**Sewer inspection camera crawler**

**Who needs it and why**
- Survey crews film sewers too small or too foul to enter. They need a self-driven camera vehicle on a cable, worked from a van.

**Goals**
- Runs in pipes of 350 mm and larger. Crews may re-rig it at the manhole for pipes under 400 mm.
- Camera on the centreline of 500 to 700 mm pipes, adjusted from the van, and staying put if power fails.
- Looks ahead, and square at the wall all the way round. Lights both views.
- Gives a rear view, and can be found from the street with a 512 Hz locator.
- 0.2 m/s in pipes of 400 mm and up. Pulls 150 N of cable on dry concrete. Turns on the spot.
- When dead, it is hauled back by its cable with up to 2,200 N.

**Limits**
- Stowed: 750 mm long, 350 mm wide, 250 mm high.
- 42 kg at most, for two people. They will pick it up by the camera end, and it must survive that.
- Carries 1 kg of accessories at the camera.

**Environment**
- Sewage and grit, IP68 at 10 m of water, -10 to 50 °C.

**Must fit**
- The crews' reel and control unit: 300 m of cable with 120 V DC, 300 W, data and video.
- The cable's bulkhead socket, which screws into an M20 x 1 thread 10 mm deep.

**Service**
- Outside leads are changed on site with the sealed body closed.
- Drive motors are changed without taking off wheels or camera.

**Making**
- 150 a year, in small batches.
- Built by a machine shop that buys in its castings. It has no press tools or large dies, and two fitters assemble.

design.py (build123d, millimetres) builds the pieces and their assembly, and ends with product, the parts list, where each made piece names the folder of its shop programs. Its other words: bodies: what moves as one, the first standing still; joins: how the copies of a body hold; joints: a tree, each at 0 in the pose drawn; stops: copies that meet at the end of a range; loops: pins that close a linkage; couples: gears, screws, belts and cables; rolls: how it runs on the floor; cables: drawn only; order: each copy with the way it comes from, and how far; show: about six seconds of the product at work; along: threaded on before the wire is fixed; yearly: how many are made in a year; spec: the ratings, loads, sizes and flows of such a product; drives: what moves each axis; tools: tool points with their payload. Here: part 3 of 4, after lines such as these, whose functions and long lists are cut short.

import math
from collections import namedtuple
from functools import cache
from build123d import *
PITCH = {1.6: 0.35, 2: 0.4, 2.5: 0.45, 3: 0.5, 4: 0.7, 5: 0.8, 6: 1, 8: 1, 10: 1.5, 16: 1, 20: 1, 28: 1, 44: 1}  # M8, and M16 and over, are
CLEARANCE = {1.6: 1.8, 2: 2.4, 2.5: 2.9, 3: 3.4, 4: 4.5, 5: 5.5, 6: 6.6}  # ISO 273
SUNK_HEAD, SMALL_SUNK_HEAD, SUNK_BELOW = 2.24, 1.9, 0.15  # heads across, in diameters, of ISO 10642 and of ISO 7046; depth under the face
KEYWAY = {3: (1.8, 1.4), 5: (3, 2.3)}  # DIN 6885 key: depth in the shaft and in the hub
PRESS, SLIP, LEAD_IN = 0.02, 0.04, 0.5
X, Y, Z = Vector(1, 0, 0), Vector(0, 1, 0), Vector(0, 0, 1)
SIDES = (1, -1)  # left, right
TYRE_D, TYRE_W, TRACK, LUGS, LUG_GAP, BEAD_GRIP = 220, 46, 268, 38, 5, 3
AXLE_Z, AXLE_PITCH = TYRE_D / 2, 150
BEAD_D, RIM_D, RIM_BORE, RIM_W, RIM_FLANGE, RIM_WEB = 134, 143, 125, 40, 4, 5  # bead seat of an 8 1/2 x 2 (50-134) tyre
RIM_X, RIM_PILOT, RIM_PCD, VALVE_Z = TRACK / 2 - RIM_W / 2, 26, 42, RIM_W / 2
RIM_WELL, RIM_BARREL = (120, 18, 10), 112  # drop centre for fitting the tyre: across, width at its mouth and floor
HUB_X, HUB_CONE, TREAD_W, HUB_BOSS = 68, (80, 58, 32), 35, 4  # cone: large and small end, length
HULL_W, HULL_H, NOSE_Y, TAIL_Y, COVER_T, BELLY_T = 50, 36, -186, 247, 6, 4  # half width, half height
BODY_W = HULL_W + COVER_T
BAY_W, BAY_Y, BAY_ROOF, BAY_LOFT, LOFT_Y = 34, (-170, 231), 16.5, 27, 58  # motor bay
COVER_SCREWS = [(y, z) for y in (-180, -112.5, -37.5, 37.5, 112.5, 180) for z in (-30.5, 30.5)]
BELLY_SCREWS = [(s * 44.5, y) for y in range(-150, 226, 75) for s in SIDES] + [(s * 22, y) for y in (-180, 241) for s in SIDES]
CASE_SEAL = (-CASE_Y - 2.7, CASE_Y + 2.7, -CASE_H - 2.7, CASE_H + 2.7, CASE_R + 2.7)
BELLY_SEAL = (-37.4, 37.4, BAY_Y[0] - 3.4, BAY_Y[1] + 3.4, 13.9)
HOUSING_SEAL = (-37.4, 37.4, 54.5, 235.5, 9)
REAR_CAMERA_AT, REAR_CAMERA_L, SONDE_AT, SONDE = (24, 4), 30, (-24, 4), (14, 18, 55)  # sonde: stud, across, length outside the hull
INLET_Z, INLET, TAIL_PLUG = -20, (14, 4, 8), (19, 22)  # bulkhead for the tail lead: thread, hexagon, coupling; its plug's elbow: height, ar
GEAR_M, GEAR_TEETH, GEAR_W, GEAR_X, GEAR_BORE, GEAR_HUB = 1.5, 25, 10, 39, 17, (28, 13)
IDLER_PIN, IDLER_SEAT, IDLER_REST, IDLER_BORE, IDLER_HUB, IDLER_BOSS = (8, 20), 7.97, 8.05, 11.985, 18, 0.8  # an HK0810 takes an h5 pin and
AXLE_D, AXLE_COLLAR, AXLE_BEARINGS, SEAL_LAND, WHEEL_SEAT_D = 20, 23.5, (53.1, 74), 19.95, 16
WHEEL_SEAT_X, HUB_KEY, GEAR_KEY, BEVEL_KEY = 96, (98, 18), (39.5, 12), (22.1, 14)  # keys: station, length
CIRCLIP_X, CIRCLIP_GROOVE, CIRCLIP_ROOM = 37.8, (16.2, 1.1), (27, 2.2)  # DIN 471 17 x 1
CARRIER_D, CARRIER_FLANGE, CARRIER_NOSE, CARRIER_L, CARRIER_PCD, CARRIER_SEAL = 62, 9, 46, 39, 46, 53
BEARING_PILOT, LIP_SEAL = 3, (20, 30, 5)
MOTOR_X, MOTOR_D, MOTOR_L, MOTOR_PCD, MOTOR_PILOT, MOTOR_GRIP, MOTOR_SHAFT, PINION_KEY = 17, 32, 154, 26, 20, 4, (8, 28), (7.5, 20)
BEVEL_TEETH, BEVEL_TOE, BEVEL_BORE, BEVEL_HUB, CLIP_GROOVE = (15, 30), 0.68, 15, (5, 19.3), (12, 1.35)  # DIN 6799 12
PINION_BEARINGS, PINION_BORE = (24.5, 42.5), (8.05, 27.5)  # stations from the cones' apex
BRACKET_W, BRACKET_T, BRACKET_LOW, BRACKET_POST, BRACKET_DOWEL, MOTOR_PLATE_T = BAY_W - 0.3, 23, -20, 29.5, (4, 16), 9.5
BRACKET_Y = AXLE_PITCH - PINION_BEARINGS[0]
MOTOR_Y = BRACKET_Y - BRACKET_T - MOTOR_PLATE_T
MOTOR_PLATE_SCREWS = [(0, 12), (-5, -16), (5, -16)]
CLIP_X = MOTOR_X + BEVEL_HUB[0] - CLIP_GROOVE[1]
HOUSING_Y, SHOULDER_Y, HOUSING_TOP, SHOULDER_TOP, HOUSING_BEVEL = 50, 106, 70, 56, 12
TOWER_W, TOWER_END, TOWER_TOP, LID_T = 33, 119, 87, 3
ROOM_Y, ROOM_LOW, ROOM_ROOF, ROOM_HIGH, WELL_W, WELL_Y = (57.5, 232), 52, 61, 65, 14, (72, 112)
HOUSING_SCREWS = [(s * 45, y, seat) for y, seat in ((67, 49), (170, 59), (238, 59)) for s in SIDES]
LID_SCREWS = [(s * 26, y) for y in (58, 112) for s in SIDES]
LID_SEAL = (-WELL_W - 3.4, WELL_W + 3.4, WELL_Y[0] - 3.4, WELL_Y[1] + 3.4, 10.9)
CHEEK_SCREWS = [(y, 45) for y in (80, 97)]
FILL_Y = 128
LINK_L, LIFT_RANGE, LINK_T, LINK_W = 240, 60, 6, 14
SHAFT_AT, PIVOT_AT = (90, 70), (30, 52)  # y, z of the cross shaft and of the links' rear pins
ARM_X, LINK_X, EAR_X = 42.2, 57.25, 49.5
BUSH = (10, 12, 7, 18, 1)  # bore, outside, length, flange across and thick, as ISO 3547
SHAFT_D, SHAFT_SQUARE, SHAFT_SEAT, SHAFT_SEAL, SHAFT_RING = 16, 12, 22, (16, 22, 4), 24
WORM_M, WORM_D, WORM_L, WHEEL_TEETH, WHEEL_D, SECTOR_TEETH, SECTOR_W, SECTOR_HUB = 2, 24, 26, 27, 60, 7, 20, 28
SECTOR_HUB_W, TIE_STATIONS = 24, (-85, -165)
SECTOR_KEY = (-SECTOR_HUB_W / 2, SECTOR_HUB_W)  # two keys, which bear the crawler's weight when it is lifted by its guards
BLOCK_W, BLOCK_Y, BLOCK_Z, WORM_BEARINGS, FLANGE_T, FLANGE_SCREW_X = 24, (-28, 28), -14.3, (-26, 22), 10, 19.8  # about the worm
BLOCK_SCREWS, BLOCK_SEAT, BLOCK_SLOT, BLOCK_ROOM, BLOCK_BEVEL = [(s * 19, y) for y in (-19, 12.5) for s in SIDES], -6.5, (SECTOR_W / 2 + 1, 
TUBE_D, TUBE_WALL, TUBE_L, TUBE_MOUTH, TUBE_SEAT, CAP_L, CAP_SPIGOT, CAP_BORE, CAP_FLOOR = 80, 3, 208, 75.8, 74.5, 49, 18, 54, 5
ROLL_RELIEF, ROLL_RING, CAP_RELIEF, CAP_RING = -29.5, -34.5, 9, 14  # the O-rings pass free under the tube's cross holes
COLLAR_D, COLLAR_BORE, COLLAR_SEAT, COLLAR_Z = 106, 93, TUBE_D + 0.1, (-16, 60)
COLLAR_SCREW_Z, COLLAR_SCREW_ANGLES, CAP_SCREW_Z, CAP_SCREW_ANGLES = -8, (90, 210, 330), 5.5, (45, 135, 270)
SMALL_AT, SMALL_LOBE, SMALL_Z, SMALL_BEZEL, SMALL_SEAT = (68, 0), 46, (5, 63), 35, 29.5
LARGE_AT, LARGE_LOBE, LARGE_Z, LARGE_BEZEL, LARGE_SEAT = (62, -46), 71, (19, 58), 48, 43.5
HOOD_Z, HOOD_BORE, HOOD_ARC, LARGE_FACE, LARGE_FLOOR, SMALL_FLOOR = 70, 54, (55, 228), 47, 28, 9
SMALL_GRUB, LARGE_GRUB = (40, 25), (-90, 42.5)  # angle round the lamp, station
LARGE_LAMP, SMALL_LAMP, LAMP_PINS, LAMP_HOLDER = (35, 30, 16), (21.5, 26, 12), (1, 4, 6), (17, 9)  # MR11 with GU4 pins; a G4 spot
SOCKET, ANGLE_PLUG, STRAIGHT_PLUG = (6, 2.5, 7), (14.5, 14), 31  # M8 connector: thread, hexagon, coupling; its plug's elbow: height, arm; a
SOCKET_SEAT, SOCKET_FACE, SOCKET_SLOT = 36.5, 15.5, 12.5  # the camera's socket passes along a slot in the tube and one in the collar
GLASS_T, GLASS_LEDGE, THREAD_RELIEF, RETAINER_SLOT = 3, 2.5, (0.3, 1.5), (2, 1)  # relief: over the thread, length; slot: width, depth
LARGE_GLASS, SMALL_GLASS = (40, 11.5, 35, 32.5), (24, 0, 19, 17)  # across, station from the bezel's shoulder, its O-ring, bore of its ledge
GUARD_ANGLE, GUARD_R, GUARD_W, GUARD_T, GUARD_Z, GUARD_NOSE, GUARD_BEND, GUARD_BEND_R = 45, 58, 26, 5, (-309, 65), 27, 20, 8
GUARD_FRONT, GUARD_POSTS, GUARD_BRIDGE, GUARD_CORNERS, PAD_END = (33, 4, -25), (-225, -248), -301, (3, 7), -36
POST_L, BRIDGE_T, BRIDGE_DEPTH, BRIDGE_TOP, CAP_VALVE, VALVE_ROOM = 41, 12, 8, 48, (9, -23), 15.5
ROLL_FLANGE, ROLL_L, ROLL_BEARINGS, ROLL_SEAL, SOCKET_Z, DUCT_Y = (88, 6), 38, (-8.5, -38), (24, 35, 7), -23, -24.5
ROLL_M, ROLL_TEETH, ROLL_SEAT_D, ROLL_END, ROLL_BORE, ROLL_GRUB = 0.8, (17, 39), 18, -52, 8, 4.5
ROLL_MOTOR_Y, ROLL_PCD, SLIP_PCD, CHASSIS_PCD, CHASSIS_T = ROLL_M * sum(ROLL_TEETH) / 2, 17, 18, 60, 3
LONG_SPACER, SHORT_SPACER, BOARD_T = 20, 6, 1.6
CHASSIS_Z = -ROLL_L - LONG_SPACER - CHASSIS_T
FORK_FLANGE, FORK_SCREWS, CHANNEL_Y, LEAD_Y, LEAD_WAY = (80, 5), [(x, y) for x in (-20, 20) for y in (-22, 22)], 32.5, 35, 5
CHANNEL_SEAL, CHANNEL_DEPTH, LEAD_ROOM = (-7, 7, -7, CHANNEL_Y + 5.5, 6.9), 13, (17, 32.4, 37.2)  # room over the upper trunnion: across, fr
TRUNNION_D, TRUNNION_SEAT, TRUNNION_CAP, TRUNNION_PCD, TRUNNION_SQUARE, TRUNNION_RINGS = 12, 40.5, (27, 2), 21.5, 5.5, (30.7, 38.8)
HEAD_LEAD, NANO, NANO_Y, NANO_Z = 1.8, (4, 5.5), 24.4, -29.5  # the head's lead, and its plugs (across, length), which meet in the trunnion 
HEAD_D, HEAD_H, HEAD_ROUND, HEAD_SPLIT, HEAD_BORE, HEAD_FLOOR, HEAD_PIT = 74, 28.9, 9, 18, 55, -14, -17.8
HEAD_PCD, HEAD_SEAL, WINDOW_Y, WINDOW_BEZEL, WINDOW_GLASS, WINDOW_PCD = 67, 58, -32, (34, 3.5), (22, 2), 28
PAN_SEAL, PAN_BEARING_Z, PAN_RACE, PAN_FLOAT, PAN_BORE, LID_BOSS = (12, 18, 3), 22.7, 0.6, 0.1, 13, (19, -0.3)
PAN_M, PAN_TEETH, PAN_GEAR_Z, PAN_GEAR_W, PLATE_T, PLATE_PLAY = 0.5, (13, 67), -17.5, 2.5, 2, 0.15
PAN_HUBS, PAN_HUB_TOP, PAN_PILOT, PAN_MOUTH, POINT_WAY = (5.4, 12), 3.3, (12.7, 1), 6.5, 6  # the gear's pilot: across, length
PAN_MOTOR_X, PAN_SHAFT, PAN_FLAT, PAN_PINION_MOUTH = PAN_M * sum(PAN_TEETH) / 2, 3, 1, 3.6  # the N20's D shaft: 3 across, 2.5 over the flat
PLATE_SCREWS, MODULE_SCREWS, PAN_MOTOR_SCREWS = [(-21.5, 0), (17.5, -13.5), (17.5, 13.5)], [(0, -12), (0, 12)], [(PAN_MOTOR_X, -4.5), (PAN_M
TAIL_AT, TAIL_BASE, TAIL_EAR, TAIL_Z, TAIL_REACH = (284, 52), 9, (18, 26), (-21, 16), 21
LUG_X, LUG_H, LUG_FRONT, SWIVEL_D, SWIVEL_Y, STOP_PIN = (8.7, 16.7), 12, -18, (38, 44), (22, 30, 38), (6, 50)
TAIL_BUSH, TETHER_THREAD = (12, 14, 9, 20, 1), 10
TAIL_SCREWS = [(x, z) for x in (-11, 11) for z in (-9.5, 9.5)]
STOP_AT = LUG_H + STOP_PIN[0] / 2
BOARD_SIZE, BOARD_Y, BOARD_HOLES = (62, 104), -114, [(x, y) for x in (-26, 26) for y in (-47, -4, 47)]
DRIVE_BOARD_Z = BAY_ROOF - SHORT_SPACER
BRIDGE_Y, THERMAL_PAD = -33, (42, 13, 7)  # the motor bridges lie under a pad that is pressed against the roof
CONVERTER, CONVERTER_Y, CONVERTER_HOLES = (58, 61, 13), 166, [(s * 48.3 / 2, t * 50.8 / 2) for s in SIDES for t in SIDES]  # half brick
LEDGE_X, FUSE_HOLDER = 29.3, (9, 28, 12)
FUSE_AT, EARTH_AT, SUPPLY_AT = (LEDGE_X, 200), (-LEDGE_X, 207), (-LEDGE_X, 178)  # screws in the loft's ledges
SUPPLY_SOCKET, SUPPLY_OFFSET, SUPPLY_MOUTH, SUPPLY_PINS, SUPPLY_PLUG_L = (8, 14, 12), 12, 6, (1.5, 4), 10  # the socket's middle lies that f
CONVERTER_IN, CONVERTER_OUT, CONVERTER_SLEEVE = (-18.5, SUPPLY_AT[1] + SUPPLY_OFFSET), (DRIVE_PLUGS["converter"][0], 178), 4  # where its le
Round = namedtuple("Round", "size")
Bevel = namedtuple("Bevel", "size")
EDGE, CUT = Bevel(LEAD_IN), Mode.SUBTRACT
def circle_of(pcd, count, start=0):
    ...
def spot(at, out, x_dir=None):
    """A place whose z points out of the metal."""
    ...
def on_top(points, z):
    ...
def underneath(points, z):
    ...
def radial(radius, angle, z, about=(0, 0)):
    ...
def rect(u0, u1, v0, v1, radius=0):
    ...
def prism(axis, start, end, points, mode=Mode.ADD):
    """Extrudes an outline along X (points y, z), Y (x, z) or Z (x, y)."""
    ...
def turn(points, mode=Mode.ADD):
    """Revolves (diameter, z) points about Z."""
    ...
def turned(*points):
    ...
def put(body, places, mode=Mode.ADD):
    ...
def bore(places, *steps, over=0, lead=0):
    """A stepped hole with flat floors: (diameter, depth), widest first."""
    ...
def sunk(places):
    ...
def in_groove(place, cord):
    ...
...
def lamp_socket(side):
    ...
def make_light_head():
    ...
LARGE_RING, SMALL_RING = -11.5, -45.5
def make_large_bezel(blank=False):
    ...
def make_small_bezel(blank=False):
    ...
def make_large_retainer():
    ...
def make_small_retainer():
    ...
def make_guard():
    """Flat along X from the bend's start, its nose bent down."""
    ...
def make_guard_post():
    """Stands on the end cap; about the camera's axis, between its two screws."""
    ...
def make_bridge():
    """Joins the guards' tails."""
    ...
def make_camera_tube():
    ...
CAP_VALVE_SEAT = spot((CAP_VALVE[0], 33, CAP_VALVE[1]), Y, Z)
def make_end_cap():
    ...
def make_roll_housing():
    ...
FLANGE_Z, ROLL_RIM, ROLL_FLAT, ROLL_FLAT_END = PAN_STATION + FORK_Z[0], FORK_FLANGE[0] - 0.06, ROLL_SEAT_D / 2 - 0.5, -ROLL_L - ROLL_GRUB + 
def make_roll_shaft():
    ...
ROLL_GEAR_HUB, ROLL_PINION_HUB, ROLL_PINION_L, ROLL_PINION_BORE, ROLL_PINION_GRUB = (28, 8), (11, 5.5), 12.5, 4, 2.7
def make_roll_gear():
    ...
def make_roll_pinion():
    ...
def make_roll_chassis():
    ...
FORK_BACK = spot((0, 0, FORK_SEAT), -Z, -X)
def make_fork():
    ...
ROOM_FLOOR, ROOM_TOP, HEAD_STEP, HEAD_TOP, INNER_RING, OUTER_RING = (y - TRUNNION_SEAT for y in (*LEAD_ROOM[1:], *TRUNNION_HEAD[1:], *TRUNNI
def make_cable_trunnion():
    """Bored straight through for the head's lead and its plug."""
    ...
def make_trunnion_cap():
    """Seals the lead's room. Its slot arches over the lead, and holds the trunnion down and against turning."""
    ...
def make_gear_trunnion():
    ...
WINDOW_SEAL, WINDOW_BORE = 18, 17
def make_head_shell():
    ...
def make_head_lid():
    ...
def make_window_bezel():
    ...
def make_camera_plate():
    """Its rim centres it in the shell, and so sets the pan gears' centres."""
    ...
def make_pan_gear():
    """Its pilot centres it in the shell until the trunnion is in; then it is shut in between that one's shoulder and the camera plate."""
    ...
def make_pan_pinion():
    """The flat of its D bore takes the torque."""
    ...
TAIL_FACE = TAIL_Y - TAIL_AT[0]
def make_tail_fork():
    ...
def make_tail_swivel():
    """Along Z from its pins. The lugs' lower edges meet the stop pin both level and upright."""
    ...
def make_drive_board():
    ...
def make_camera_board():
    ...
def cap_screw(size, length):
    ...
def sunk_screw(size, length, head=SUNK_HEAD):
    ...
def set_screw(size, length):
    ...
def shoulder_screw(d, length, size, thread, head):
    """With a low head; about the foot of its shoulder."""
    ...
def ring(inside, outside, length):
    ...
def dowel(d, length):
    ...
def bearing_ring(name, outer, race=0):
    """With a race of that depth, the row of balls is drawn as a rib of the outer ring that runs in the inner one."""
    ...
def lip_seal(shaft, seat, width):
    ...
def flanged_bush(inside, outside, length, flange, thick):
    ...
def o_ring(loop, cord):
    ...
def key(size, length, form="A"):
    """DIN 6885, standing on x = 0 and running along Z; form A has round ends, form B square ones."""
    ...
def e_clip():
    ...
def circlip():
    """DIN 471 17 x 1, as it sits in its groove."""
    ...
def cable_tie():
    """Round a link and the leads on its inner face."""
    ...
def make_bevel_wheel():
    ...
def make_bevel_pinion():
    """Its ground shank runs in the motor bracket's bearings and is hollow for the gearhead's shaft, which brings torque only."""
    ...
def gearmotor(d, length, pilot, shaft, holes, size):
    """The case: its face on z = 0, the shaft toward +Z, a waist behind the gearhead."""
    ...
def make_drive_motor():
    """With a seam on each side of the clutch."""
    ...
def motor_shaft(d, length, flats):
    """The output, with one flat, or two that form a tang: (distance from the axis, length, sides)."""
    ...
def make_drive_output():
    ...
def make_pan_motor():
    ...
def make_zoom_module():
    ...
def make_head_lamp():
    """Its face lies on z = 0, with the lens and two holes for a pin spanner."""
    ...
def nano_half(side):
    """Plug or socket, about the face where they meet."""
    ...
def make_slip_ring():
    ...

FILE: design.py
def lamp(d, length, base):
    """A reflector lamp with its two pins; its rim lies on z = 0 and it shines toward +Z."""
    pin, pitch, reach = LAMP_PINS
    with BuildPart() as part:
        turn([(0, -length), (base, -length), (base, -0.6 * d, Round(2)), (d - 2, -5), (d - 2, -2), (d, -2), (d, 0), (d - 2.5, 0),
              (0.72 * d, -0.24 * d, Round(0.3 * d)), (0.2 * d, -0.4 * d), (0.2 * d, -0.18 * d, Round(0.09 * d)), (0, -0.18 * d)])
        put(ring(0, pin, reach), underneath(circle_of(pitch, 2), -length))
    return part.part


def make_lamp_holder():
    """Its face lies on z = 0; the contacts grip the lamp's pins."""
    (d, length), (pin, pitch, reach) = LAMP_HOLDER, LAMP_PINS
    with BuildPart() as holder:
        turn([(0, -length), (d, -length, EDGE), (d, 0, EDGE), (0, 0)])
        bore(on_top(circle_of(pitch, 2), 0), (pin - PRESS, reach + 1))
    return holder.part


def fitting(size, thread, across, height, body):
    """A threaded fitting: thread below z = 0, a hexagon, and a body of (diameter, z) points."""
    with BuildPart() as part:
        prism(Z, 0, height, circle_of(across / math.cos(math.radians(30)), 6, 30))
        turn([(0, -thread), (size, -thread, EDGE), (size, height), *body])
    return part.part


def make_socket():
    """A straight M8 bulkhead connector."""
    thread, hexagon, coupling = SOCKET
    return fitting(8, thread, 10, hexagon, [(8, hexagon + coupling, EDGE), (0, hexagon + coupling)])


def coupling_nut():
    """An M8 plug's outline from the axis to behind its nut, about its socket's seat. The nut turns on the plug and is drawn as part of it"""
    _, hexagon, coupling = SOCKET
    nut, floor = hexagon + 1, hexagon + coupling
    return [(0, floor), (8, floor), (8, nut), (10, nut, Bevel(0.3)), (10, floor + 0.5, Bevel(0.3)), (9, floor + 0.5)]


def angle_plug(*angles):
    """With an outlet at each angle."""
    height, arm = ANGLE_PLUG
    with BuildPart() as plug:
        turn([*coupling_nut(), (9, height + 4.5, Round(2)), (0, height + 4.5)])
        put(turned((0, 0), (7, 0), (7, arm - 5), (5, arm), (0, arm)), [radial(0, a, height) for a in angles])
    return plug.part


def straight_plug():
    return turned(*coupling_nut(), (8, STRAIGHT_PLUG - 8), (5, STRAIGHT_PLUG), (0, STRAIGHT_PLUG))


def make_inlet():
    thread, hexagon, coupling = INLET
    return fitting(20, thread, 24, hexagon, [(16, hexagon), (16, hexagon + coupling, EDGE), (0, hexagon + coupling)])


def make_tail_plug():
    """About the inlet's seat, with its outlet toward +X."""
    (_, hexagon, coupling), (height, arm) = INLET, TAIL_PLUG
    nut, floor = hexagon + 1, hexagon + coupling
    with BuildPart() as plug:
        turn([(0, floor), (16, floor), (16, nut), (20, nut, EDGE), (20, floor + 0.5, EDGE), (17, floor + 0.5), (17, height + 8, Round(4)), (0, height + 8)])
        put(turned((0, 0), (12, 0), (12, arm - 8), (9, arm), (0, arm)), [radial(0, 0, height)])
    return plug.part


def make_converter():
    with BuildPart() as brick:
        prism(Z, 0, CONVERTER[2], rect(-CONVERTER[0] / 2, CONVERTER[0] / 2, -CONVERTER[1] / 2, CONVERTER[1] / 2, 2))
        bore(on_top(CONVERTER_HOLES, CONVERTER[2]), (CLEARANCE[3], CONVERTER[2]))
        with BuildSketch(Plane.XY.offset(CONVERTER[2])):  # sleeves of its two leads
            with Locations((CONVERTER_IN[0], CONVERTER_Y - CONVERTER_IN[1])):
                SlotOverall(8, 4, rotation=90)
            with Locations((CONVERTER_OUT[0], CONVERTER_Y - CONVERTER_OUT[1])):
                Circle(3.5)
        extrude(amount=CONVERTER_SLEEVE)
    return brick.part


def supply_outline(inset, key=0):
    """Round the supply's two pins; one cut corner keys the plug."""
    x, y = (size / 2 - inset for size in SUPPLY_SOCKET[:2])
    corners = rect(-x, x, SUPPLY_OFFSET - y, SUPPLY_OFFSET + y, 0.5)
    return [(*corners[0][:2], Bevel(key)), *corners[1:]] if key else corners


SUPPLY_CONTACTS = [(0, SUPPLY_OFFSET + s * SUPPLY_PINS[1] / 2) for s in SIDES]


def make_supply_socket():
    """About its screw, mouth toward +Z."""
    width, _, height = SUPPLY_SOCKET
    with BuildPart() as socket:
        prism(Z, 0, height, supply_outline(0))
        prism(Z, 0, 3, rect(-width / 2, width / 2, -width / 2, SUPPLY_OFFSET, 1))
        prism(Z, height - SUPPLY_MOUTH, height, supply_outline(1, 1.5), CUT)
        put(ring(0, SUPPLY_PINS[0], SUPPLY_MOUTH - 1), on_top(SUPPLY_CONTACTS, height - SUPPLY_MOUTH))
        bore([Pos(0, 0, 3)], (CLEARANCE[3], 3))
    return socket.part


def make_supply_plug():
    """About the socket's screw; its contacts grip the pins."""
    height = SUPPLY_SOCKET[2]
    with BuildPart() as plug:
        prism(Z, height - SUPPLY_MOUTH + 0.2, height, supply_outline(1.1, 1.5))
        prism(Z, height, height + SUPPLY_PLUG_L, supply_outline(0))
        bore(underneath(SUPPLY_CONTACTS, height - SUPPLY_MOUTH + 0.2), (SUPPLY_PINS[0] - PRESS, SUPPLY_MOUTH))
    return plug.part


def make_thermal_pad():
    with BuildPart() as pad:
        Box(*THERMAL_PAD)
    return pad.part


def make_fuse_holder():
    width, length, height = FUSE_HOLDER
    with BuildPart() as holder:
        prism(Z, 0, height, rect(-width / 2, width / 2, -length / 2, length / 2, 1))
        bore([Pos(0, 0, height)], (6, height - 3), (CLEARANCE[3], height))
    return holder.part


def make_earth_terminal():
    with BuildPart() as terminal:
        prism(Z, 0, 0.8, [(-4, -4, Round(3.9)), (4, -4, Round(3.9)), (4, 4), (2, 7), (-2, 7), (-4, 4)])
        prism(Z, 0, 4, rect(-2, 2, 7, 14))
        bore([Pos(0, 0, 0.8)], (4.3, 0.8))
    return terminal.part


def key_at(place, d, size, z):
    return place * Pos(d / 2 - KEYWAY[size][0], 0, z)


# ================================================================ assembly
DRIVE_MOTORS = [BODY * spot((s * MOTOR_X, MOTOR_Y, 0), Y, X * -s) for s in SIDES]
MOTOR_PLATE = BODY * spot((0, BRACKET_Y - BRACKET_T, 0), -Y, X)
PINIONS = [BODY * spot((s * MOTOR_X, AXLE_PITCH, 0), -Y, X * -s) for s in SIDES]
CROSS_SHAFT = BODY * spot((0, *SHAFT_AT), X, -Z)
WORM_AXIS = WORM * spot((0, 0, 0), Y, Z)
MOTOR_FLANGE = WORM * spot((0, BLOCK_Y[1], 0), Y, X)
LIFT_MOTOR = WORM * spot((0, BLOCK_Y[1] + FLANGE_T, 0), -Y, X)

LARGE_LAMPS = [CAMERA * Pos(*lamp_at(s, LARGE_AT), LARGE_FACE) for s in SIDES]
SMALL_LAMPS = [CAMERA * Pos(*lamp_at(s, SMALL_AT), SMALL_Z[1]) for s in SIDES]
ROLL_GEAR = CAMERA * spot((0, 0, -ROLL_L), -Z, Y)
ROLL_PINION = CAMERA * spot((0, ROLL_MOTOR_Y, -ROLL_L - 2), -Z, Y)
ROLL_MOTOR = CAMERA * spot((0, ROLL_MOTOR_Y, CHASSIS_Z), Z, Y)
SLIP_RING = CAMERA * Pos(0, 0, CHASSIS_Z + CHASSIS_T)
TRUNNIONS = [FORK * trunnion_seat(s, TRUNNION_SEAT) for s in SIDES]
PAN_MOTOR = HEAD * spot((PAN_MOTOR_X, 0, HEAD_FLOOR + PLATE_T), -Z, X)
SWIVEL = TAIL * spot((0, 0, 0), Y, X)
DRIVE_BOARD = BODY * spot((0, BOARD_Y, DRIVE_BOARD_Z), -Z, X)
FUSE_SEAT, EARTH_SEAT, SUPPLY_SEAT = (BODY * spot((*at, BAY_LOFT), -Z, -X) for at in (FUSE_AT, EARTH_AT, SUPPLY_AT))
CONVERTER_SEAT = BODY * spot((0, CONVERTER_Y, ROOM_ROOF), -Z, X)
AXLE_BEARING_SEATS = [on_axle(s, y, x) for s, y in AXLES for x in AXLE_BEARINGS]
PINION_BEARING_SEATS = [p * Pos(0, 0, z) for p in PINIONS for z in PINION_BEARINGS]
PAN_BEARING_SEATS = [HEAD * spot((0, 0, s * PAN_BEARING_Z), Z * -s) for s in SIDES]
OUTLETS = [BODY * outlet_seat(s) for s in SIDES]
NANO_PAIRS = [FORK * trunnion_seat(1, NANO_Y), CAMERA * spot((0, 0, NANO_Z), -Z)]
SOCKETS = [*[CAMERA * lamp_socket(s) for s in SIDES], CAMERA * radial(SOCKET_SEAT, 270, SOCKET_Z)]
LAMP_RIMS = [p * Pos(0, 0, glass[1] - GLASS_LEDGE - 0.1) for places, glass in ((LARGE_LAMPS, LARGE_GLASS), (SMALL_LAMPS, SMALL_GLASS)) for p in places]
PIN_SEATS = [*[BODY * outward(s, BODY_W, *at) for s in SIDES for at in (PIVOT_AT, LINK_PIN)], *[BODY * outward(s, ARM_X + LINK_T, *ARM_PIN) for s in SIDES]]
TAIL_PINS = [TAIL * outward(s, LUG_X[1], 0) for s in SIDES]
GUARD_TOP = GUARD_R + GUARD_T

if __name__ == "__main__":
    side_cover, carrier, plain_axle, drive_axle, axle_gear, idler = make_side_cover(), make_bearing_carrier(), make_axle(), make_drive_axle(), make_axle_gear(), make_idler_gear()
    hub, cone_tread, middle_tread, rim, tyre = make_wheel_hub(), make_cone_tread(), make_middle_tread(), make_rim(), make_tyre()
    bevel_wheel, bevel_pinion, clip, gear_clip, tie = make_bevel_wheel(), make_bevel_pinion(), e_clip(), circlip(), cable_tie()
    drive_motor, drive_output = make_drive_motor(), make_drive_output()
    shaft_bush, lift_arm, lift_link, guard, post = make_shaft_bush(), make_lift_arm(), make_lift_link(), make_guard(), make_guard_post()
    large_bezel, small_bezel, large_lamp, small_lamp, lamp_holder = make_large_bezel(), make_small_bezel(), lamp(*LARGE_LAMP), lamp(*SMALL_LAMP), make_lamp_holder()
    large_retainer, small_retainer, head_lamp, socket, plug = make_large_retainer(), make_small_retainer(), make_head_lamp(), make_socket(), angle_plug(0)
    tyre_valve = fitting(8, 4.3, 10, 3, [(6, 3), (6, 12), (8, 12), (8, 20, Round(1.5)), (0, 20)])
    fill_valve = fitting(8, 5, 10, 2, [(9, 2), (9, 5, Round(1)), (0, 5)])
    assembly = Compound(children=[
        BODY * make_hull(),  # Hull-1
        *[on_axle(s, 0, HULL_W) * side_cover for s in SIDES],  # Side cover
        *[in_groove(on_axle(s, 0, HULL_W), 2) * o_ring(CASE_SEAL, 2) for s in SIDES],  # Cover seal
        *[p * sunk_screw(4, 12) for p in sunk([BODY * outward(s, BODY_W, y, z) for s in SIDES for y, z in COVER_SCREWS])],  # Cover screw
        BODY * Pos(0, 0, -HULL_H - BELLY_T) * make_belly_plate(),  # Belly plate-1
        in_groove(BODY * spot((0, 0, -HULL_H), -Z, -X), 2) * o_ring(BELLY_SEAL, 2),  # Belly seal-1
        *[BODY * p * sunk_screw(4, 10) for p in sunk(underneath(BELLY_SCREWS, -HULL_H - BELLY_T))],  # Belly screw
        BODY * make_rear_housing(),  # Rear housing-1
        in_groove(BODY * Pos(0, 0, HULL_H), 2) * o_ring(HOUSING_SEAL, 2),  # Housing seal-1
        *[BODY * Pos(*p) * cap_screw(5, 20) for p in HOUSING_SCREWS[:2]],  # Housing front screw
        *[BODY * Pos(*p) * cap_screw(5, 30) for p in HOUSING_SCREWS[2:]],  # Housing screw
        BODY * Pos(0, SHAFT_AT[0], TOWER_TOP) * make_service_lid(),  # Service lid-1
        in_groove(BODY * Pos(0, 0, TOWER_TOP), 2) * o_ring(LID_SEAL, 2),  # Lid seal-1
        *[BODY * p * sunk_screw(3, 8) for p in sunk(on_top(LID_SCREWS, TOWER_TOP + LID_T))],  # Lid screw
        *[p * fill_valve for p in (BODY * Pos(0, FILL_Y, HOUSING_TOP), CAP * CAP_VALVE_SEAT)],  # Fill valve
        OUTLETS[0] * socket,  # Lamp outlet-1
        OUTLETS[0] * straight_plug(),  # Lamp outlet plug-1
        OUTLETS[1] * socket,  # Camera outlet-1
        OUTLETS[1] * straight_plug(),  # Camera outlet plug-1
        BODY * on_tail(0, INLET_Z) * make_inlet(),  # Tether inlet-1
        BODY * on_tail(0, INLET_Z) * make_tail_plug(),  # Tail plug-1
        # axles; their seals stand back to back with grease between them, one against the gas fill and one against the water
        *[on_axle(s, y, BODY_W) * carrier for s, y in AXLES],  # Bearing carrier
        *[in_groove(on_axle(s, y, BODY_W) * Rot(180, 0, 0), 2) * o_ring(CARRIER_SEAL, 2) for s, y in AXLES],  # Carrier seal
        *[on_axle(s, y, HULL_W) * p * sunk_screw(4, 10) for s, y in AXLES for p in sunk(underneath(CARRIER_HOLES, 0))],  # Carrier screw
        *[p * bearing_ring("6904", True) for p in AXLE_BEARING_SEATS],  # Axle bearing outer
        *[p * bearing_ring("6904", False) for p in AXLE_BEARING_SEATS],  # Axle bearing inner
        *[on_axle(s, y, BODY_W + SEAL_Z + LIP_SEAL[2]) * Rot(a, 0, 0) * lip_seal(*LIP_SEAL) for s, y in AXLES for a in (180, 0)],  # Axle seal
        *[on_axle(s, y, 0) * plain_axle for s, y in AXLES if y < AXLE_PITCH],  # Axle
        *[on_axle(s, AXLE_PITCH, 0) * drive_axle for s in SIDES],  # Drive axle
        *[on_axle(s, y, GEAR_X) * axle_gear for s, y in AXLES],  # Axle gear
        *[key_at(on_axle(s, y, 0), GEAR_BORE, 5, GEAR_KEY[0]) * key(5, GEAR_KEY[1], "B") for s, y in AXLES],  # Gear key
        *[on_axle(s, y, CIRCLIP_X) * gear_clip for s, y in AXLES],  # Gear clip
        *[on_axle(s, y, BAY_W) * dowel(*IDLER_PIN) for s, y in IDLERS],  # Idler pin
        *[on_axle(s, y, GEAR_X) * idler for s, y in IDLERS],  # Idler gear
        *[on_axle(s, y, GEAR_X) * ring(IDLER_PIN[0] + 0.02, 12, GEAR_W) for s, y in IDLERS],  # Needle bearing
        # wheel motors
        BODY * spot((0, BRACKET_Y, 0), -Y, X) * make_motor_bracket(),  # Motor bracket-1
        *[BODY * p * cap_screw(5, 55) for p in underneath(BRACKET_SCREWS, BRACKET_LOW)],  # Bracket screw
        *[BODY * p * dowel(*BRACKET_DOWEL) for p in on_top(BRACKET_DOWELS, HULL_H - BRACKET_DOWEL[1])],  # Bracket dowel
        *[p * bearing_ring("6902", True) for p in PINION_BEARING_SEATS],  # Pinion bearing outer
        *[p * bearing_ring("6902", False) for p in PINION_BEARING_SEATS],  # Pinion bearing inner
        MOTOR_PLATE * make_motor_plate(),  # Motor plate-1
        *[MOTOR_PLATE * p * cap_screw(4, 16) for p in on_top(MOTOR_PLATE_SCREWS, MOTOR_PLATE_T)],  # Motor plate screw
        *[p * drive_motor for p in DRIVE_MOTORS],  # Drive motor
        *[p * drive_output for p in DRIVE_MOTORS],  # Drive output
        *[key_at(p, MOTOR_SHAFT[0], 3, PINION_KEY[0]) * key(3, PINION_KEY[1]) for p in DRIVE_MOTORS],  # Pinion key
        *[m * p * cap_screw(3, 8) for m in (*DRIVE_MOTORS, LIFT_MOTOR) for p in on_top(MOTOR_HOLES, MOTOR_GRIP)],  # Motor screw
        *[p * bevel_pinion for p in PINIONS],  # Bevel pinion
        *[on_axle(s, AXLE_PITCH, MOTOR_X) * Rot(0, 0, 180) * bevel_wheel for s in SIDES],  # Bevel wheel
        *[key_at(on_axle(s, AXLE_PITCH, 0) * Rot(0, 0, 180), BEVEL_BORE, 5, BEVEL_KEY[0]) * key(5, BEVEL_KEY[1], "B") for s in SIDES],  # Bevel key
        *[BODY * spot((s * (CLIP_X + 0.025), AXLE_PITCH, 0), X * s, Z) * clip for s in SIDES],  # Bevel clip
        # wheels
        *[on_axle(s, y, HUB_X) * hub for s, y in AXLES],  # Wheel hub
        *[key_at(on_axle(s, y, HUB_KEY[0]), WHEEL_SEAT_D, 5, 0) * key(5, HUB_KEY[1]) for s, y in AXLES],  # Hub key
        *[on_axle(s, y, RIM_X + HUB_BOSS) * ring(6.6, 22, 2) for s, y in AXLES],  # Hub washer
        *[on_axle(s, y, RIM_X + HUB_BOSS + 2) * cap_screw(6, 12) for s, y in AXLES],  # Hub screw
        *[on_axle(s, y, HUB_X) * cone_tread for s, y in LARGE_WHEELS],  # Cone tread
        *[on_axle(s, 0, HUB_X) * middle_tread for s in SIDES],  # Middle tread
        *[on_axle(s, y, RIM_X) * rim for s, y in LARGE_WHEELS],  # Rim
        *[on_axle(s, y, RIM_X) * p * cap_screw(6, 16) for s, y in LARGE_WHEELS for p in on_top(RIM_HOLES, RIM_WEB)],  # Rim screw
        *[on_axle(s, y, TRACK / 2) * tyre for s, y in LARGE_WHEELS],  # Tyre
        *[on_axle(s, y, RIM_X) * spot((RIM_BARREL / 2 - 0.3, 0, VALVE_Z), -X, Z) * tyre_valve for s, y in LARGE_WHEELS],  # Tyre valve
        # lift
        WORM * make_worm_block(),  # Worm block-1
        *[WORM * p * cap_screw(4, 35) for p in underneath(BLOCK_SCREWS, BLOCK_SEAT)],  # Block screw
        WORM_AXIS * make_worm(),  # Worm-1
        WORM_AXIS * Pos(0, 0, WORM_BEARINGS[0]) * bearing_ring("7901", True),  # Worm front bearing outer-1
        WORM_AXIS * Pos(0, 0, WORM_BEARINGS[0]) * bearing_ring("7901", False),  # Worm front bearing inner-1
        WORM_AXIS * Pos(0, 0, WORM_BEARINGS[1]) * bearing_ring("7901", True),  # Worm rear bearing outer-1
        WORM_AXIS * Pos(0, 0, WORM_BEARINGS[1]) * bearing_ring("7901", False),  # Worm rear bearing inner-1
        MOTOR_FLANGE * make_motor_flange(),  # Motor flange-1
        *[MOTOR_FLANGE * Pos(s * FLANGE_SCREW_X, 0, FLANGE_T) * cap_screw(4, 16) for s in SIDES],  # Flange screw
        LIFT_MOTOR * gearmotor(MOTOR_D, 88, MOTOR_PILOT, 8, MOTOR_HOLES, 3),  # Lift motor-1
        LIFT_MOTOR * motor_shaft(7.98, 7.7, (2, 5.2, SIDES)),  # Lift output-1
        CROSS_SHAFT * make_cross_shaft(),  # Cross shaft-1
        CROSS_SHAFT * worm_sector(),  # Worm sector-1
        *[key_at(CROSS_SHAFT * Rot(0, 0, a), SHAFT_D, 5, SECTOR_KEY[0]) * key(5, SECTOR_KEY[1], "B") for a in (0, 180)],  # Sector key
        *[CROSS_SHAFT * Pos(0, 0, s * SHAFT_RING) * o_ring(13.5, 1.5) for s in SIDES],  # Shaft ring
        *[BODY * outward(s, TOWER_W, *SHAFT_AT) * shaft_bush for s in SIDES],  # Shaft bush
        *[BODY * outward(s, ARM_X - 4.7, *SHAFT_AT) * lip_seal(*SHAFT_SEAL) for s in SIDES],  # Shaft seal
        *[BODY * outward(s, ARM_X, *SHAFT_AT) * lift_arm for s in SIDES],  # Lift arm
        *[BODY * outward(s, ARM_X + LINK_T, *SHAFT_AT) * ring(5.3, 15, 1.2) for s in SIDES],  # Arm washer
        *[BODY * outward(s, ARM_X + LINK_T + 1.2, *SHAFT_AT) * cap_screw(5, 10) for s in SIDES],  # Arm screw
        BODY * outward(1, HULL_W, *PIVOT_AT) * make_left_cheek(),  # Left cheek-1
        BODY * outward(-1, HULL_W, *PIVOT_AT) * make_right_cheek(),  # Right cheek-1
        *[p * sunk_screw(4, 12) for p in sunk([BODY * outward(s, BODY_W, y, z) for s in SIDES for y, z in CHEEK_SCREWS])],  # Cheek screw
        *[BODY * outward(s, LINK_X, *PIVOT_AT) * lift_link for s in SIDES],  # Lift link
        *[BODY * outward(s, LINK_X, *PIVOT_AT) * Pos(x, 0, 0) * tie for s in SIDES for x in TIE_STATIONS],  # Cable tie
        *[p * Pos(0, 0, 0.25 if i < 4 else 0.3) * flanged_bush(*BUSH) for i, p in enumerate(PIN_SEATS)],  # Pivot bush
        *[p * shoulder_screw(BUSH[0], 8, 6, 6, (14, 3)) for p in PIN_SEATS],  # Pivot screw
        # light head and guards
        CAMERA * make_light_head(),  # Light head-1
        *[CAMERA * p * sunk_screw(5, 25) for p in sunk([radial(COLLAR_D / 2, a, COLLAR_SCREW_Z) for a in COLLAR_SCREW_ANGLES])],  # Collar screw
        *[p * large_bezel for p in LARGE_LAMPS],  # Large bezel
        *[p * Pos(0, 0, LARGE_GLASS[1]) * ring(0, LARGE_GLASS[0], GLASS_T) for p in LARGE_LAMPS],  # Large glass
        *[in_groove(p * Pos(0, 0, LARGE_GLASS[1]), 1.5) * o_ring(LARGE_GLASS[2], 1.5) for p in LARGE_LAMPS],  # Large glass seal
        *[p * Pos(0, 0, LARGE_GLASS[1] + GLASS_T) * large_retainer for p in LARGE_LAMPS],  # Large retainer
        *[p * large_lamp for p in LAMP_RIMS[:2]],  # Large lamp
        *[p * Pos(0, 0, -3.1) * o_ring(32.5, 2) for p in LAMP_RIMS[:2]],  # Large lamp ring
        *[p * Pos(0, 0, LARGE_RING) * o_ring(40, 2) for p in LARGE_LAMPS],  # Large bezel seal
        *[p * small_bezel for p in SMALL_LAMPS],  # Small bezel
        *[p * Pos(0, 0, SMALL_GLASS[1]) * ring(0, SMALL_GLASS[0], GLASS_T) for p in SMALL_LAMPS],  # Small glass
        *[in_groove(p * Pos(0, 0, SMALL_GLASS[1]), 1.5) * o_ring(SMALL_GLASS[2], 1.5) for p in SMALL_LAMPS],  # Small glass seal
        *[p * Pos(0, 0, SMALL_GLASS[1] + GLASS_T) * small_retainer for p in SMALL_LAMPS],  # Small retainer
        *[p * small_lamp for p in LAMP_RIMS[2:]],  # Small lamp
        *[p * Pos(0, 0, -2.8) * o_ring(19.5, 1.5) for p in LAMP_RIMS[2:]],  # Small lamp ring
        *[p * Pos(0, 0, SMALL_RING) * o_ring(26, 2) for p in SMALL_LAMPS],  # Small bezel seal
        *[p * Pos(0, 0, -size[1]) * lamp_holder for p, size in zip(LAMP_RIMS, (LARGE_LAMP, LARGE_LAMP, SMALL_LAMP, SMALL_LAMP))],  # Lamp holder
        *[p * socket for p in SOCKETS[:2]],  # Lamp socket
        SOCKETS[0] * angle_plug(180, 270),  # Branch plug-1
        SOCKETS[1] * plug,  # Lamp plug-1
        *[CAMERA * grub_seat(s, at, grub, (seat - 2.1) / 2 + 8) * set_screw(5, 8) for at, grub, seat in ((LARGE_AT, LARGE_GRUB, LARGE_SEAT), (SMALL_AT, SMALL_GRUB, SMALL_SEAT)) for s in SIDES],  # Bezel set screw
        *[CAMERA * wire_plug(s) * Pos(0, 0, -1.5) * set_screw(6, 6) for s in SIDES],  # Wire plug
        *[CAMERA * radial(GUARD_R, guard_angle(s), GUARD_Z[1]) * guard for s in SIDES],  # Guard
        *[CAMERA * radial(0, guard_angle(s), sum(GUARD_POSTS) / 2) * post for s in SIDES],  # Guard post
        CAMERA * Pos(0, 0, GUARD_BRIDGE - BRIDGE_T / 2) * make_bridge(),  # Bridge-1
        *[CAMERA * p * sunk_screw(5, 12) for p in sunk([radial(GUARD_TOP, guard_angle(s), z) for s in SIDES for z in (*GUARD_FRONT, GUARD_BRIDGE)])],  # Guard screw
        *[CAMERA * p * sunk_screw(5, 30) for p in sunk([radial(GUARD_TOP, guard_angle(s), z) for s in SIDES for z in GUARD_POSTS])],  # Post screw
        # camera body and roll drive
        CAMERA * make_camera_tube(),  # Camera tube-1
        CAP * make_end_cap(),  # End cap-1
        *[p * o_ring(71, 2) for p in (CAMERA * Pos(0, 0, ROLL_RING), CAP * Pos(0, 0, CAP_RING))],  # Tube seal
        *[CAP * p * sunk_screw(3, 8) for p in sunk([radial(TUBE_D / 2, a, CAP_SCREW_Z) for a in CAP_SCREW_ANGLES])],  # Tube screw
        CAMERA * make_roll_housing(),  # Roll housing-1
        SOCKETS[2] * socket,  # Camera socket-1
        SOCKETS[2] * Rot(0, 0, 90) * plug,  # Camera plug-1
        *[CAMERA * Pos(0, 0, z) * bearing_ring("6804", True) for z in ROLL_BEARINGS],  # Roll bearing outer
        *[CAMERA * Pos(0, 0, z) * bearing_ring("6804", False) for z in ROLL_BEARINGS],  # Roll bearing inner
        CAMERA * Pos(0, 0, ROLL_FLANGE[1] - ROLL_SEAL[2]) * lip_seal(*ROLL_SEAL),  # Roll seal-1
        CAMERA * make_roll_shaft(),  # Roll shaft-1
        ROLL_GEAR * make_roll_gear(),  # Roll gear-1
        ROLL_GEAR * radial(ROLL_FLAT + 5, 90, ROLL_GRUB) * set_screw(4, 5),  # Roll gear set screw-1
        ROLL_PINION * make_roll_pinion(),  # Roll pinion-1
        ROLL_PINION * radial(5.5, 0, ROLL_PINION_GRUB) * set_screw(3, 4),  # Roll pinion set screw-1
        CAMERA * Pos(0, 0, CHASSIS_Z) * make_roll_chassis(),  # Roll chassis-1
        *[CAMERA * p * ring(3.2, 6, LONG_SPACER) for p in underneath(CHASSIS_HOLES, -ROLL_L)],  # Chassis spacer
        *[CAMERA * p * cap_screw(3, 30) for p in underneath(CHASSIS_HOLES, CHASSIS_Z)],  # Chassis screw
        ROLL_MOTOR * gearmotor(22, 70, 10, 4, circle_of(ROLL_PCD, 3), 2),  # Roll motor-1
        ROLL_MOTOR * motor_shaft(3.98, 21, (1.5, 15, [1])),  # Roll output-1
        *[CAMERA * p * cap_screw(2, 6) for p in on_top(ROLL_MOTOR_HOLES, CHASSIS_Z + CHASSIS_T)],  # Roll motor screw
        SLIP_RING * make_slip_ring(),  # Slip ring stator-1
        SLIP_RING * Pos(0, 0, -7.9) * ring(3, ROLL_BORE - SLIP, 20),  # Slip ring rotor-1
        *[SLIP_RING * p * cap_screw(2, 5) for p in on_top(circle_of(SLIP_PCD, 2), 2)],  # Slip ring screw
        CAP * Pos(0, 0, CAP_SPIGOT + SHORT_SPACER) * make_camera_board(),  # Camera board-1
        *[CAP * p * cap_screw(3, 12) for p in on_top(CAMERA_BOARD_HOLES, CAP_SPIGOT + SHORT_SPACER + BOARD_T)],  # Camera board screw
        *[p * ring(3.2, 6, SHORT_SPACER) for p in [*[CAP * p for p in on_top(CAMERA_BOARD_HOLES, CAP_SPIGOT)], *[DRIVE_BOARD * p for p in underneath(BOARD_HOLES, 0)]]],  # Board spacer
        # fork and pan head
        FORK * make_fork(),  # Fork-1
        in_groove(FORK * FORK_BACK, 1.5) * o_ring(CHANNEL_SEAL, 1.5),  # Fork seal-1
        *[CAMERA * p * sunk_screw(3, 10) for p in sunk(underneath(FORK_SCREWS, FLANGE_Z))],  # Fork screw
        TRUNNIONS[0] * make_cable_trunnion(),  # Cable trunnion-1
        TRUNNIONS[0] * make_trunnion_cap(),  # Trunnion cap-1
        *[p * nano_half(-1) for p in NANO_PAIRS],  # Nano plug
        *[p * nano_half(1) for p in NANO_PAIRS],  # Nano socket
        TRUNNIONS[1] * make_gear_trunnion(),  # Gear trunnion-1
        TRUNNIONS[0] * Pos(0, 0, INNER_RING) * o_ring(9.5, 1.5),  # Trunnion inner seal-1
        TRUNNIONS[0] * Pos(0, 0, OUTER_RING) * o_ring(14.5, 1.5),  # Trunnion outer seal-1
        *[t * p * sunk_screw(2, 6) for t in TRUNNIONS for p in sunk(on_top(TRUNNION_HOLES, TRUNNION_CAP[1]))],  # Trunnion screw
        HEAD * make_head_shell(),  # Head shell-1
        HEAD * Pos(0, 0, HEAD_SPLIT) * make_head_lid(),  # Head lid-1
        in_groove(HEAD * spot((0, 0, HEAD_SPLIT), -Z), 1.5) * o_ring(HEAD_SEAL, 1.5),  # Head seal-1
        *[HEAD * p * cap_screw(2.5, 8) for p in on_top(HEAD_HOLES, HEAD_SPLIT + 3.5)],  # Head screw
        # like those of the axles, the pan seals stand back to back with grease between them
        *[HEAD * spot((0, 0, s * (HEAD_H - PAN_SEAL[2])), Z * s * way) * lip_seal(*PAN_SEAL) for way in SIDES for s in SIDES],  # Pan seal
        *[HEAD * p * Pos(0, 0, -0.3) * head_lamp for p in HEAD_LAMP_SEATS],  # Head lamp
        FORK * PAN_STOP * cap_screw(3, 10),  # Pan stop screw-1
        *[p * bearing_ring("618/8", True, PAN_RACE) for p in PAN_BEARING_SEATS],  # Pan bearing outer
        *[p * bearing_ring("618/8", False, PAN_RACE) for p in PAN_BEARING_SEATS],  # Pan bearing inner
        HEAD * WINDOW * make_window_bezel(),  # Window bezel-1
        HEAD * WINDOW * ring(0, *WINDOW_GLASS),  # Window-1
        in_groove(HEAD * WINDOW, 1.5) * o_ring(WINDOW_SEAL, 1.5),  # Window seal-1
        *[HEAD * WINDOW * p * sunk_screw(2, 6) for p in sunk(on_top(WINDOW_HOLES, WINDOW_BEZEL[1]))],  # Window screw
        HEAD * Pos(0, 0, HEAD_FLOOR) * make_camera_plate(),  # Camera plate-1

        *[HEAD * p * cap_screw(2.5, 6) for p in on_top(PLATE_SCREWS, HEAD_FLOOR + PLATE_T)],  # Plate screw
        HEAD * Pos(0, 0, HEAD_FLOOR + PLATE_T) * make_zoom_module(),  # Zoom camera module-1
        *[HEAD * p * sunk_screw(1.6, 4, SMALL_SUNK_HEAD) for p in sunk(underneath(MODULE_SCREWS + PAN_MOTOR_SCREWS, HEAD_FLOOR))],  # Module screw
        PAN_MOTOR * make_pan_motor(),  # Pan motor-1
        PAN_MOTOR * motor_shaft(PAN_SHAFT - 0.03, HEAD_FLOOR + PLATE_T + PAN_PILOT[1] - PAN_GEAR_Z, (PAN_FLAT, 5, [1])),  # Pan output-1
        HEAD * Pos(0, 0, PAN_GEAR_Z) * make_pan_gear(),  # Pan gear-1
        HEAD * Pos(PAN_MOTOR_X, 0, PAN_GEAR_Z) * make_pan_pinion(),  # Pan pinion-1
        # tail
        TAIL * make_tail_fork(),  # Tail fork-1
        *[TAIL * p * sunk_screw(5, 16) for p in sunk([spot((x, TAIL_FACE + TAIL_BASE, z), Y) for x, z in TAIL_SCREWS])],  # Tail screw
        TAIL * outward(1, -STOP_PIN[1] / 2, STOP_AT, -STOP_AT) * dowel(*STOP_PIN),  # Stop pin-1
        SWIVEL * make_tail_swivel(),  # Tail swivel-1
        *[p * Pos(0, 0, TAIL_EAR[0] - LUG_X[1] - TAIL_BUSH[4]) * flanged_bush(*TAIL_BUSH) for p in TAIL_PINS],  # Tail bush
        *[p * shoulder_screw(TAIL_BUSH[0], 9.5, 10, 8, (18, 4)) for p in TAIL_PINS],  # Tail pivot screw
        SWIVEL * Pos(0, 0, SWIVEL_Y[2]) * turned((0, -TETHER_THREAD), (20, -TETHER_THREAD, EDGE), (20, 0), (42, 0, Bevel(1)), (42, 26, Round(5)), (24, 26), (24, 10), (0, 10)),  # Tether socket-1
        # electrics
        DRIVE_BOARD * make_drive_board(),  # Drive board-1
        *[DRIVE_BOARD * p * cap_screw(3, 12) for p in on_top(BOARD_HOLES, BOARD_T)],  # Drive board screw
        DRIVE_BOARD * Pos(0, BRIDGE_Y, -SHORT_SPACER / 2) * make_thermal_pad(),  # Thermal pad-1
        CONVERTER_SEAT * make_converter(),  # Tether converter-1
        *[CONVERTER_SEAT * p * cap_screw(3, 18) for p in on_top(CONVERTER_HOLES, CONVERTER[2])],  # Converter screw
        FUSE_SEAT * make_fuse_holder(),  # Fuse holder-1
        FUSE_SEAT * Pos(0, 0, 3) * cap_screw(3, 10),  # Fuse screw-1
        SUPPLY_SEAT * make_supply_socket(),  # Supply socket-1
        SUPPLY_SEAT * Pos(0, 0, 3) * cap_screw(3, 10),  # Supply screw-1
        SUPPLY_SEAT * make_supply_plug(),  # Supply plug-1
        EARTH_SEAT * make_earth_terminal(),  # Earth terminal-1
        EARTH_SEAT * Pos(0, 0, 0.8) * cap_screw(4, 8),  # Earth screw-1
        BODY * on_tail(*REAR_CAMERA_AT) * fitting(16, REAR_CAMERA_L, 19, 4, [(15, 4), (15, 6), (11, 6), (9, 5), (0, 5)]),  # Rear camera-1
        BODY * on_tail(*SONDE_AT) * fitting(16, SONDE[0], 19, 4, [(SONDE[1], 4), (*SONDE[1:], Round(4)), (0, SONDE[2])]),  # Sonde-1
    ])


# ================================================================ product
def some(name, *numbers):
    return [f"{name}-{n}" for n in numbers]


def batch(name, size, number=1):
    """The copies of the number-th set of that size."""
    return some(name, *range((number - 1) * size + 1, number * size + 1))


def made(name, material, finish):
    return {name: {"folder": name.lower().replace(" ", "_"), "material": material, "finish": finish}}


def thread(size, start, end, male=False):
    return {"male": male, "d": size, "pitch": PITCH[size], "from": list(start), "to": list(end)}


def threaded(name, finish, grams, size, length, material="stainless steel 316"):
    return {"bought": name, "finish": finish, "material": material, "grams": grams, "threads": [thread(size, (0, 0, 0), (0, 0, -length), True)]}


def connector(name, plug):
    stud, hexagon, coupling = SOCKET
    if plug:
        return {"bought": name, "finish": "black plastic", "grams": 6, "threads": [thread(8, (0, 0, hexagon + 1), (0, 0, hexagon + coupling))]}
    return {"bought": name, "finish": "stainless steel", "grams": 7, "threads": [thread(8, (0, 0, 0), (0, 0, -stud), True), thread(8, (0, 0, hexagon), (0, 0, hexagon + coupling), True)]}


def unit(name, finish, grams, holes=(), size=3, depth=6):
    return {"bought": name, "finish": finish, "grams": grams, "threads": [thread(size, (*p, 0), (*p, -depth)) for p in holes]}


def rubber(name):
    return {"bought": name, "material": "rubber NBR", "finish": "black rubber"}


def stainless(name):
    return {"bought": name, "material": "stainless steel 316", "finish": "stainless steel"}


def step(copies, way=None, travel=20):
    copies = [copies] if isinstance(copies, str) else copies
    return {"put": copies, "from": list(way), "travel": travel} if way else {"put": copies}


def group(name, *steps):
    return {"group": name, "steps": list(steps)}


def out_of(place):
    return [round(v, 6) for v in Plane(place).z_dir]


def each(copies, places, travel=20):
    return [step(copy, out_of(place), travel) for copy, place in zip(copies, places)]


def bearing(name, number=1):
    return [f"{name} outer-{number}", f"{name} inner-{number}"]


def hinge(name, on, moves, at, axis, **more):
    return {"name": name, "type": "hinge", "on": on, "moves": moves, "at": list(at), "axis": list(axis), **more}


def run(body, d, *points, place=Location()):
    """Points and headings along straight runs that are joined by bends of a little over three diameters."""
    points = [(place * Pos(*p)).position for p in points]
    ways = [(b - a).normalized() for a, b in zip(points, points[1:])]
    stations = [(points[0], ways[0])]
    for corner, a, b in zip(points[1:], ways, ways[1:]):
        back = 3.1 * d * math.tan(math.radians(a.get_angle(b)) / 2)
        stations += [(corner - a * back, a), (corner + b * back, b)]
    return [[body, [round(v, 2) for v in p], [round(v, 3) for v in way]] for p, way in [*stations, (points[-1], ways[-1])]]


def cable(d, *runs):
    return {"d": d, "finish": "black rubber", "through": [station for part in runs for station in part]}


BRASS, BRONZE, ALUMINIUM, GEAR_STEEL = "brass C360", "phosphor bronze", "aluminium 6061-T6", "case-hardening steel 16MnCr5"
STAINLESS, STEEL_303, STEEL_420, STEEL_PH = "stainless steel 316", "stainless steel 303", "stainless steel 420", "stainless steel 17-4PH H1025"
BRIGHT, BLACK, TAN = "stainless steel", "black anodised", "brass"
MADE = {
    ("brass CC754S", TAN): ["Hull", "Rear housing"],
    (BRASS, TAN): ["Side cover", "Left cheek", "Right cheek", "Roll gear", "Pan gear"],
    (BRASS, "blackened brass"): ["Large bezel", "Small bezel", "Large retainer", "Small retainer"],  # blackened; brass does not corrode against the bronze round it
    ("brass C260", TAN): ["Belly plate"],
    (BRONZE, "bronze"): ["Light head", "Shaft bush"],
    (STAINLESS, BRIGHT): ["Service lid", "Lift link", "Guard", "Bridge", "Camera tube"],
    (STEEL_PH, BRIGHT): ["Cross shaft", "Lift arm"],  # they bear the crawler's weight when it is lifted by its guards
    (STEEL_303, BRIGHT): ["Bearing carrier", "Roll pinion", "Pan pinion", "Tail fork", "Tail swivel"],
    (STEEL_420, BRIGHT): ["Axle", "Drive axle", "Roll shaft"],  # hardened and ground under their lip seals, like the trunnions
    (STEEL_420, "blackened steel"): ["Cable trunnion", "Gear trunnion"],
    (GEAR_STEEL, "steel"): ["Axle gear", "Idler gear", "Worm"],
    (ALUMINIUM, "aluminium"): ["Motor bracket", "Motor plate", "Worm block", "Motor flange", "Roll chassis", "Camera plate", "End cap", "Guard post"],
    (ALUMINIUM, BLACK): ["Wheel hub", "Rim", "Roll housing", "Fork", "Head shell", "Head lid", "Window bezel", "Trunnion cap"],
    ("rubber NR", "black rubber"): ["Cone tread"],
    ("rubber NR", "#8fbf7f rubber"): ["Middle tread"],
    ("FR4", "green plastic"): ["Drive board", "Camera board"],
}
SCREWS = {
    "Cover screw": "ISO10642 M4x12", "Belly screw": "ISO10642 M4x10", "Housing front screw": "ISO4762 M5x20", "Housing screw": "ISO4762 M5x30", "Lid screw": "ISO10642 M3x8",
    "Cheek screw": "ISO10642 M4x12",
    "Collar screw": "ISO10642 M5x25 with insulating jointing compound", "Wire plug": "ISO4026 M6x6 with thread sealant", "Guard screw": "ISO10642 M5x12", "Post screw": "ISO10642 M5x30",
    "Tube screw": "ISO10642 M3x8", "Chassis screw": "ISO4762 M3x30", "Roll motor screw": "ISO4762 M2x6",
    "Slip ring screw": "ISO4762 M2x5", "Camera board screw": "ISO4762 M3x12", "Fork screw": "ISO10642 M3x10", "Trunnion screw": "ISO10642 M2x6", "Head screw": "ISO4762 M2.5x8",
    "Window screw": "ISO10642 M2x6", "Plate screw": "ISO4762 M2.5x6", "Tail screw": "ISO10642 M5x16", "Drive board screw": "ISO4762 M3x12",
    "Converter screw": "ISO4762 M3x18", "Fuse screw": "ISO4762 M3x10", "Supply screw": "ISO4762 M3x10", "Earth screw": "ISO4762 M4x8", "Stop pin": "ISO2338 6x50", "Bracket dowel": "ISO2338 4x16",
}
LOCKED_SCREWS = {
    "Carrier screw": "ISO10642 M4x10", "Bracket screw": "ISO4762 M5x55 A4-80", "Motor plate screw": "ISO4762 M4x16", "Motor screw": "ISO4762 M3x8", "Hub screw": "ISO4762 M6x12",
    "Rim screw": "ISO4762 M6x16", "Block screw": "ISO4762 M4x35 A4-80", "Flange screw": "ISO4762 M4x16", "Arm screw": "ISO4762 M5x10", "Bezel set screw": "ISO4026 M5x8",
    "Roll gear set screw": "ISO4026 M4x5", "Roll pinion set screw": "ISO4026 M3x4", "Pan stop screw": "ISO4762 M3x10",
}
KEYS = {"Pinion key": ("A", 3, PINION_KEY[1]), "Bevel key": ("B", 5, BEVEL_KEY[1]), "Gear key": ("B", 5, GEAR_KEY[1]), "Sector key": ("B", 5, SECTOR_KEY[1])}
O_RINGS = {
    "Cover seal": "O-ring 245 x 2 NBR", "Belly seal": "O-ring 295 x 2 NBR", "Housing seal": "O-ring 156 x 2 NBR", "Lid seal": "O-ring 43 x 2 NBR", "Fork seal": "O-ring 32 x 1.5 NBR",
    "Carrier seal": "ORING 53x2", "Large bezel seal": "ORING 40x2", "Small bezel seal": "ORING 26x2", "Tube seal": "ORING 71x2", "Trunnion inner seal": "ORING 9.5x1.5", "Trunnion outer seal": "ORING 14.5x1.5",
    "Head seal": "ORING 58x1.5", "Window seal": "ORING 18x1.5", "Shaft ring": "ORING 13.5x1.5", "Large lamp ring": "ORING 32.5x2", "Small lamp ring": "ORING 19.5x1.5",
    "Axle seal": "rotary lip seal DIN 3760 20 x 30 x 5 NBR", "Shaft seal": "rotary lip seal 16 x 22 x 4 NBR", "Roll seal": "rotary lip seal with two opposed lips 24 x 35 x 7 NBR",
    "Pan seal": "rotary lip seal 12 x 18 x 3 NBR", "Large glass seal": "ORING 35x1.5", "Small glass seal": "ORING 19x1.5",
}
# The clutches are shut only while the controller feeds them, so the reel hauls a dead or idle crawler back on free wheels, and its motors stand still.
DRIVE_MOTOR = "brushed DC motor 36 V 90 W 8000 rpm with EMC filter, planetary gearhead 180:1 with spring-opened electromagnetic tooth clutch (0.11 A) ahead of its last stage, keyed shaft and encoder"
LIFT_GEARMOTOR = "brushed DC motor 36 V 20 W 6000 rpm with EMC filter, planetary gearhead 444:1 and two-wire absolute multi-turn encoder"
ROLL_GEARMOTOR = "brushed DC gear motor 12 V 5 W 6000 rpm with EMC filter, planetary gearbox 370:1, slip clutch and two-wire absolute multi-turn encoder"
PAN_GEARMOTOR = "N20 gear motor 12 V 2 W 20000 rpm with EMC filter, gearbox 380:1, slip clutch and encoder"
CAPSULE = "capsule slip ring, 12 circuits, 2 A"
PIECES = {
    **{name: piece for (material, finish), names in MADE.items() for one in names for name, piece in made(one, material, finish).items()},
    **{name: stainless(size) for name, size in SCREWS.items()},
    **{name: stainless(f"{size} with thread lock") for name, size in LOCKED_SCREWS.items()},
    **{name: rubber(size) for name, size in O_RINGS.items()},
    **{f"{name} bearing {part}": {"bought": f"BEARING {size}"} for name, size in (("Pinion", "6902"), ("Roll", "6804")) for part in ("outer", "inner")},
    **{f"Pan bearing {part}": {"bought": "deep groove ball bearing 618/8, 8 x 16 x 4", "finish": "steel"} for part in ("outer", "inner")},
    **{f"Axle bearing {part}": {"bought": "deep groove ball bearing 6904, 20 x 37 x 9", "finish": "steel"} for part in ("outer", "inner")},
    **{f"Worm {end} bearing {part}": {"bought": "angular contact ball bearing 7901, 12 x 24 x 6", "finish": "steel"} for end in ("front", "rear") for part in ("outer", "inner")},
    "Worm sector": {"bought": f"throated worm wheel, module {WORM_M}, {WHEEL_TEETH} teeth, face {SECTOR_W}, bore 16 with two keyways, sawn to a sector, packed with adhesive gear grease",
                    "material": "bronze CuAl11Fe6Ni6", "finish": "bronze"},
    "Idler pin": {"bought": "hardened and ground bearing pin 8 h5 x 20", "material": "bearing steel 100Cr6", "finish": "steel"},
    "Needle bearing": {"bought": "drawn cup needle bearing HK0810", "finish": "steel", "grams": 3},
    **{name: {"bought": f"parallel key DIN 6885 {form} {size} x {size} x {length}", "material": "steel C45", "finish": "steel"} for name, (form, size, length) in KEYS.items()},
    "Hub key": stainless(f"parallel key DIN 6885 A 5 x 5 x {HUB_KEY[1]}"),
    "Gear clip": {"bought": "circlip DIN 471 17 x 1", "material": "spring steel", "finish": "blackened steel", "flexible": True},  # spread with pliers over the axle's end
    "Cable tie": stainless("coated ball-lock cable tie 4.6 wide"),
    "Bevel clip": {"bought": "DIN6799 12"},
    "Bevel wheel": {"bought": "hardened bevel gear, bore 15 with keyway, module 1.5, 30 teeth, 2:1", "finish": "steel", "material": GEAR_STEEL},
    "Bevel pinion": {"bought": "hardened bevel gear with ground hub 15, bore 8 with keyway, module 1.5, 15 teeth, 2:1", "finish": "steel", "material": GEAR_STEEL},
    "Hub washer": stainless("washer DIN 440 6.6 x 22 x 2"), "Arm washer": stainless("washer DIN 9021 5.3 x 15 x 1.2"),
    "Tyre": {"bought": "tubeless pneumatic tyre 8 1/2 x 2 (50-134), lug tread", "material": "rubber NR", "finish": "black rubber", "grams": 470},
    # The O-rings and sealant that valves, sockets, head lamps, rear camera and sonde are fitted with are drawn as part of them
    "Tyre valve": threaded("screw-in Schrader tyre valve M8 x 1 with thread sealant", BRIGHT, 6, 8, 4.3),
    "Fill valve": threaded("sealed nitrogen fill and relief valve M8 x 1 with O-ring and cap", "blackened steel", 5, 8, 5),
    "Module screw": threaded("countersunk screw ISO 7046 M1.6 x 4 with thread lock", BRIGHT, 0.1, 1.6, 4),
    # A bulkhead connector is screwed home first. Its crimped contacts pass the thread one by one, and are then clicked into the housing that meets the board.
    "Camera socket": connector("straight bulkhead connector M8 x 1, keyed, 6 pins on crimped tails, IP68, with thread sealant", False),
    "Lamp socket": connector("straight bulkhead connector M8 x 1, keyed, 3 pins, IP68, with thread sealant", False),
    "Camera outlet": connector("straight bulkhead connector M8 x 1, keyed, 6 sockets on crimped tails, IP68, with thread sealant", False),
    "Lamp outlet": connector("straight bulkhead connector M8 x 1, keyed, 3 sockets on crimped tails, IP68, with thread sealant", False),
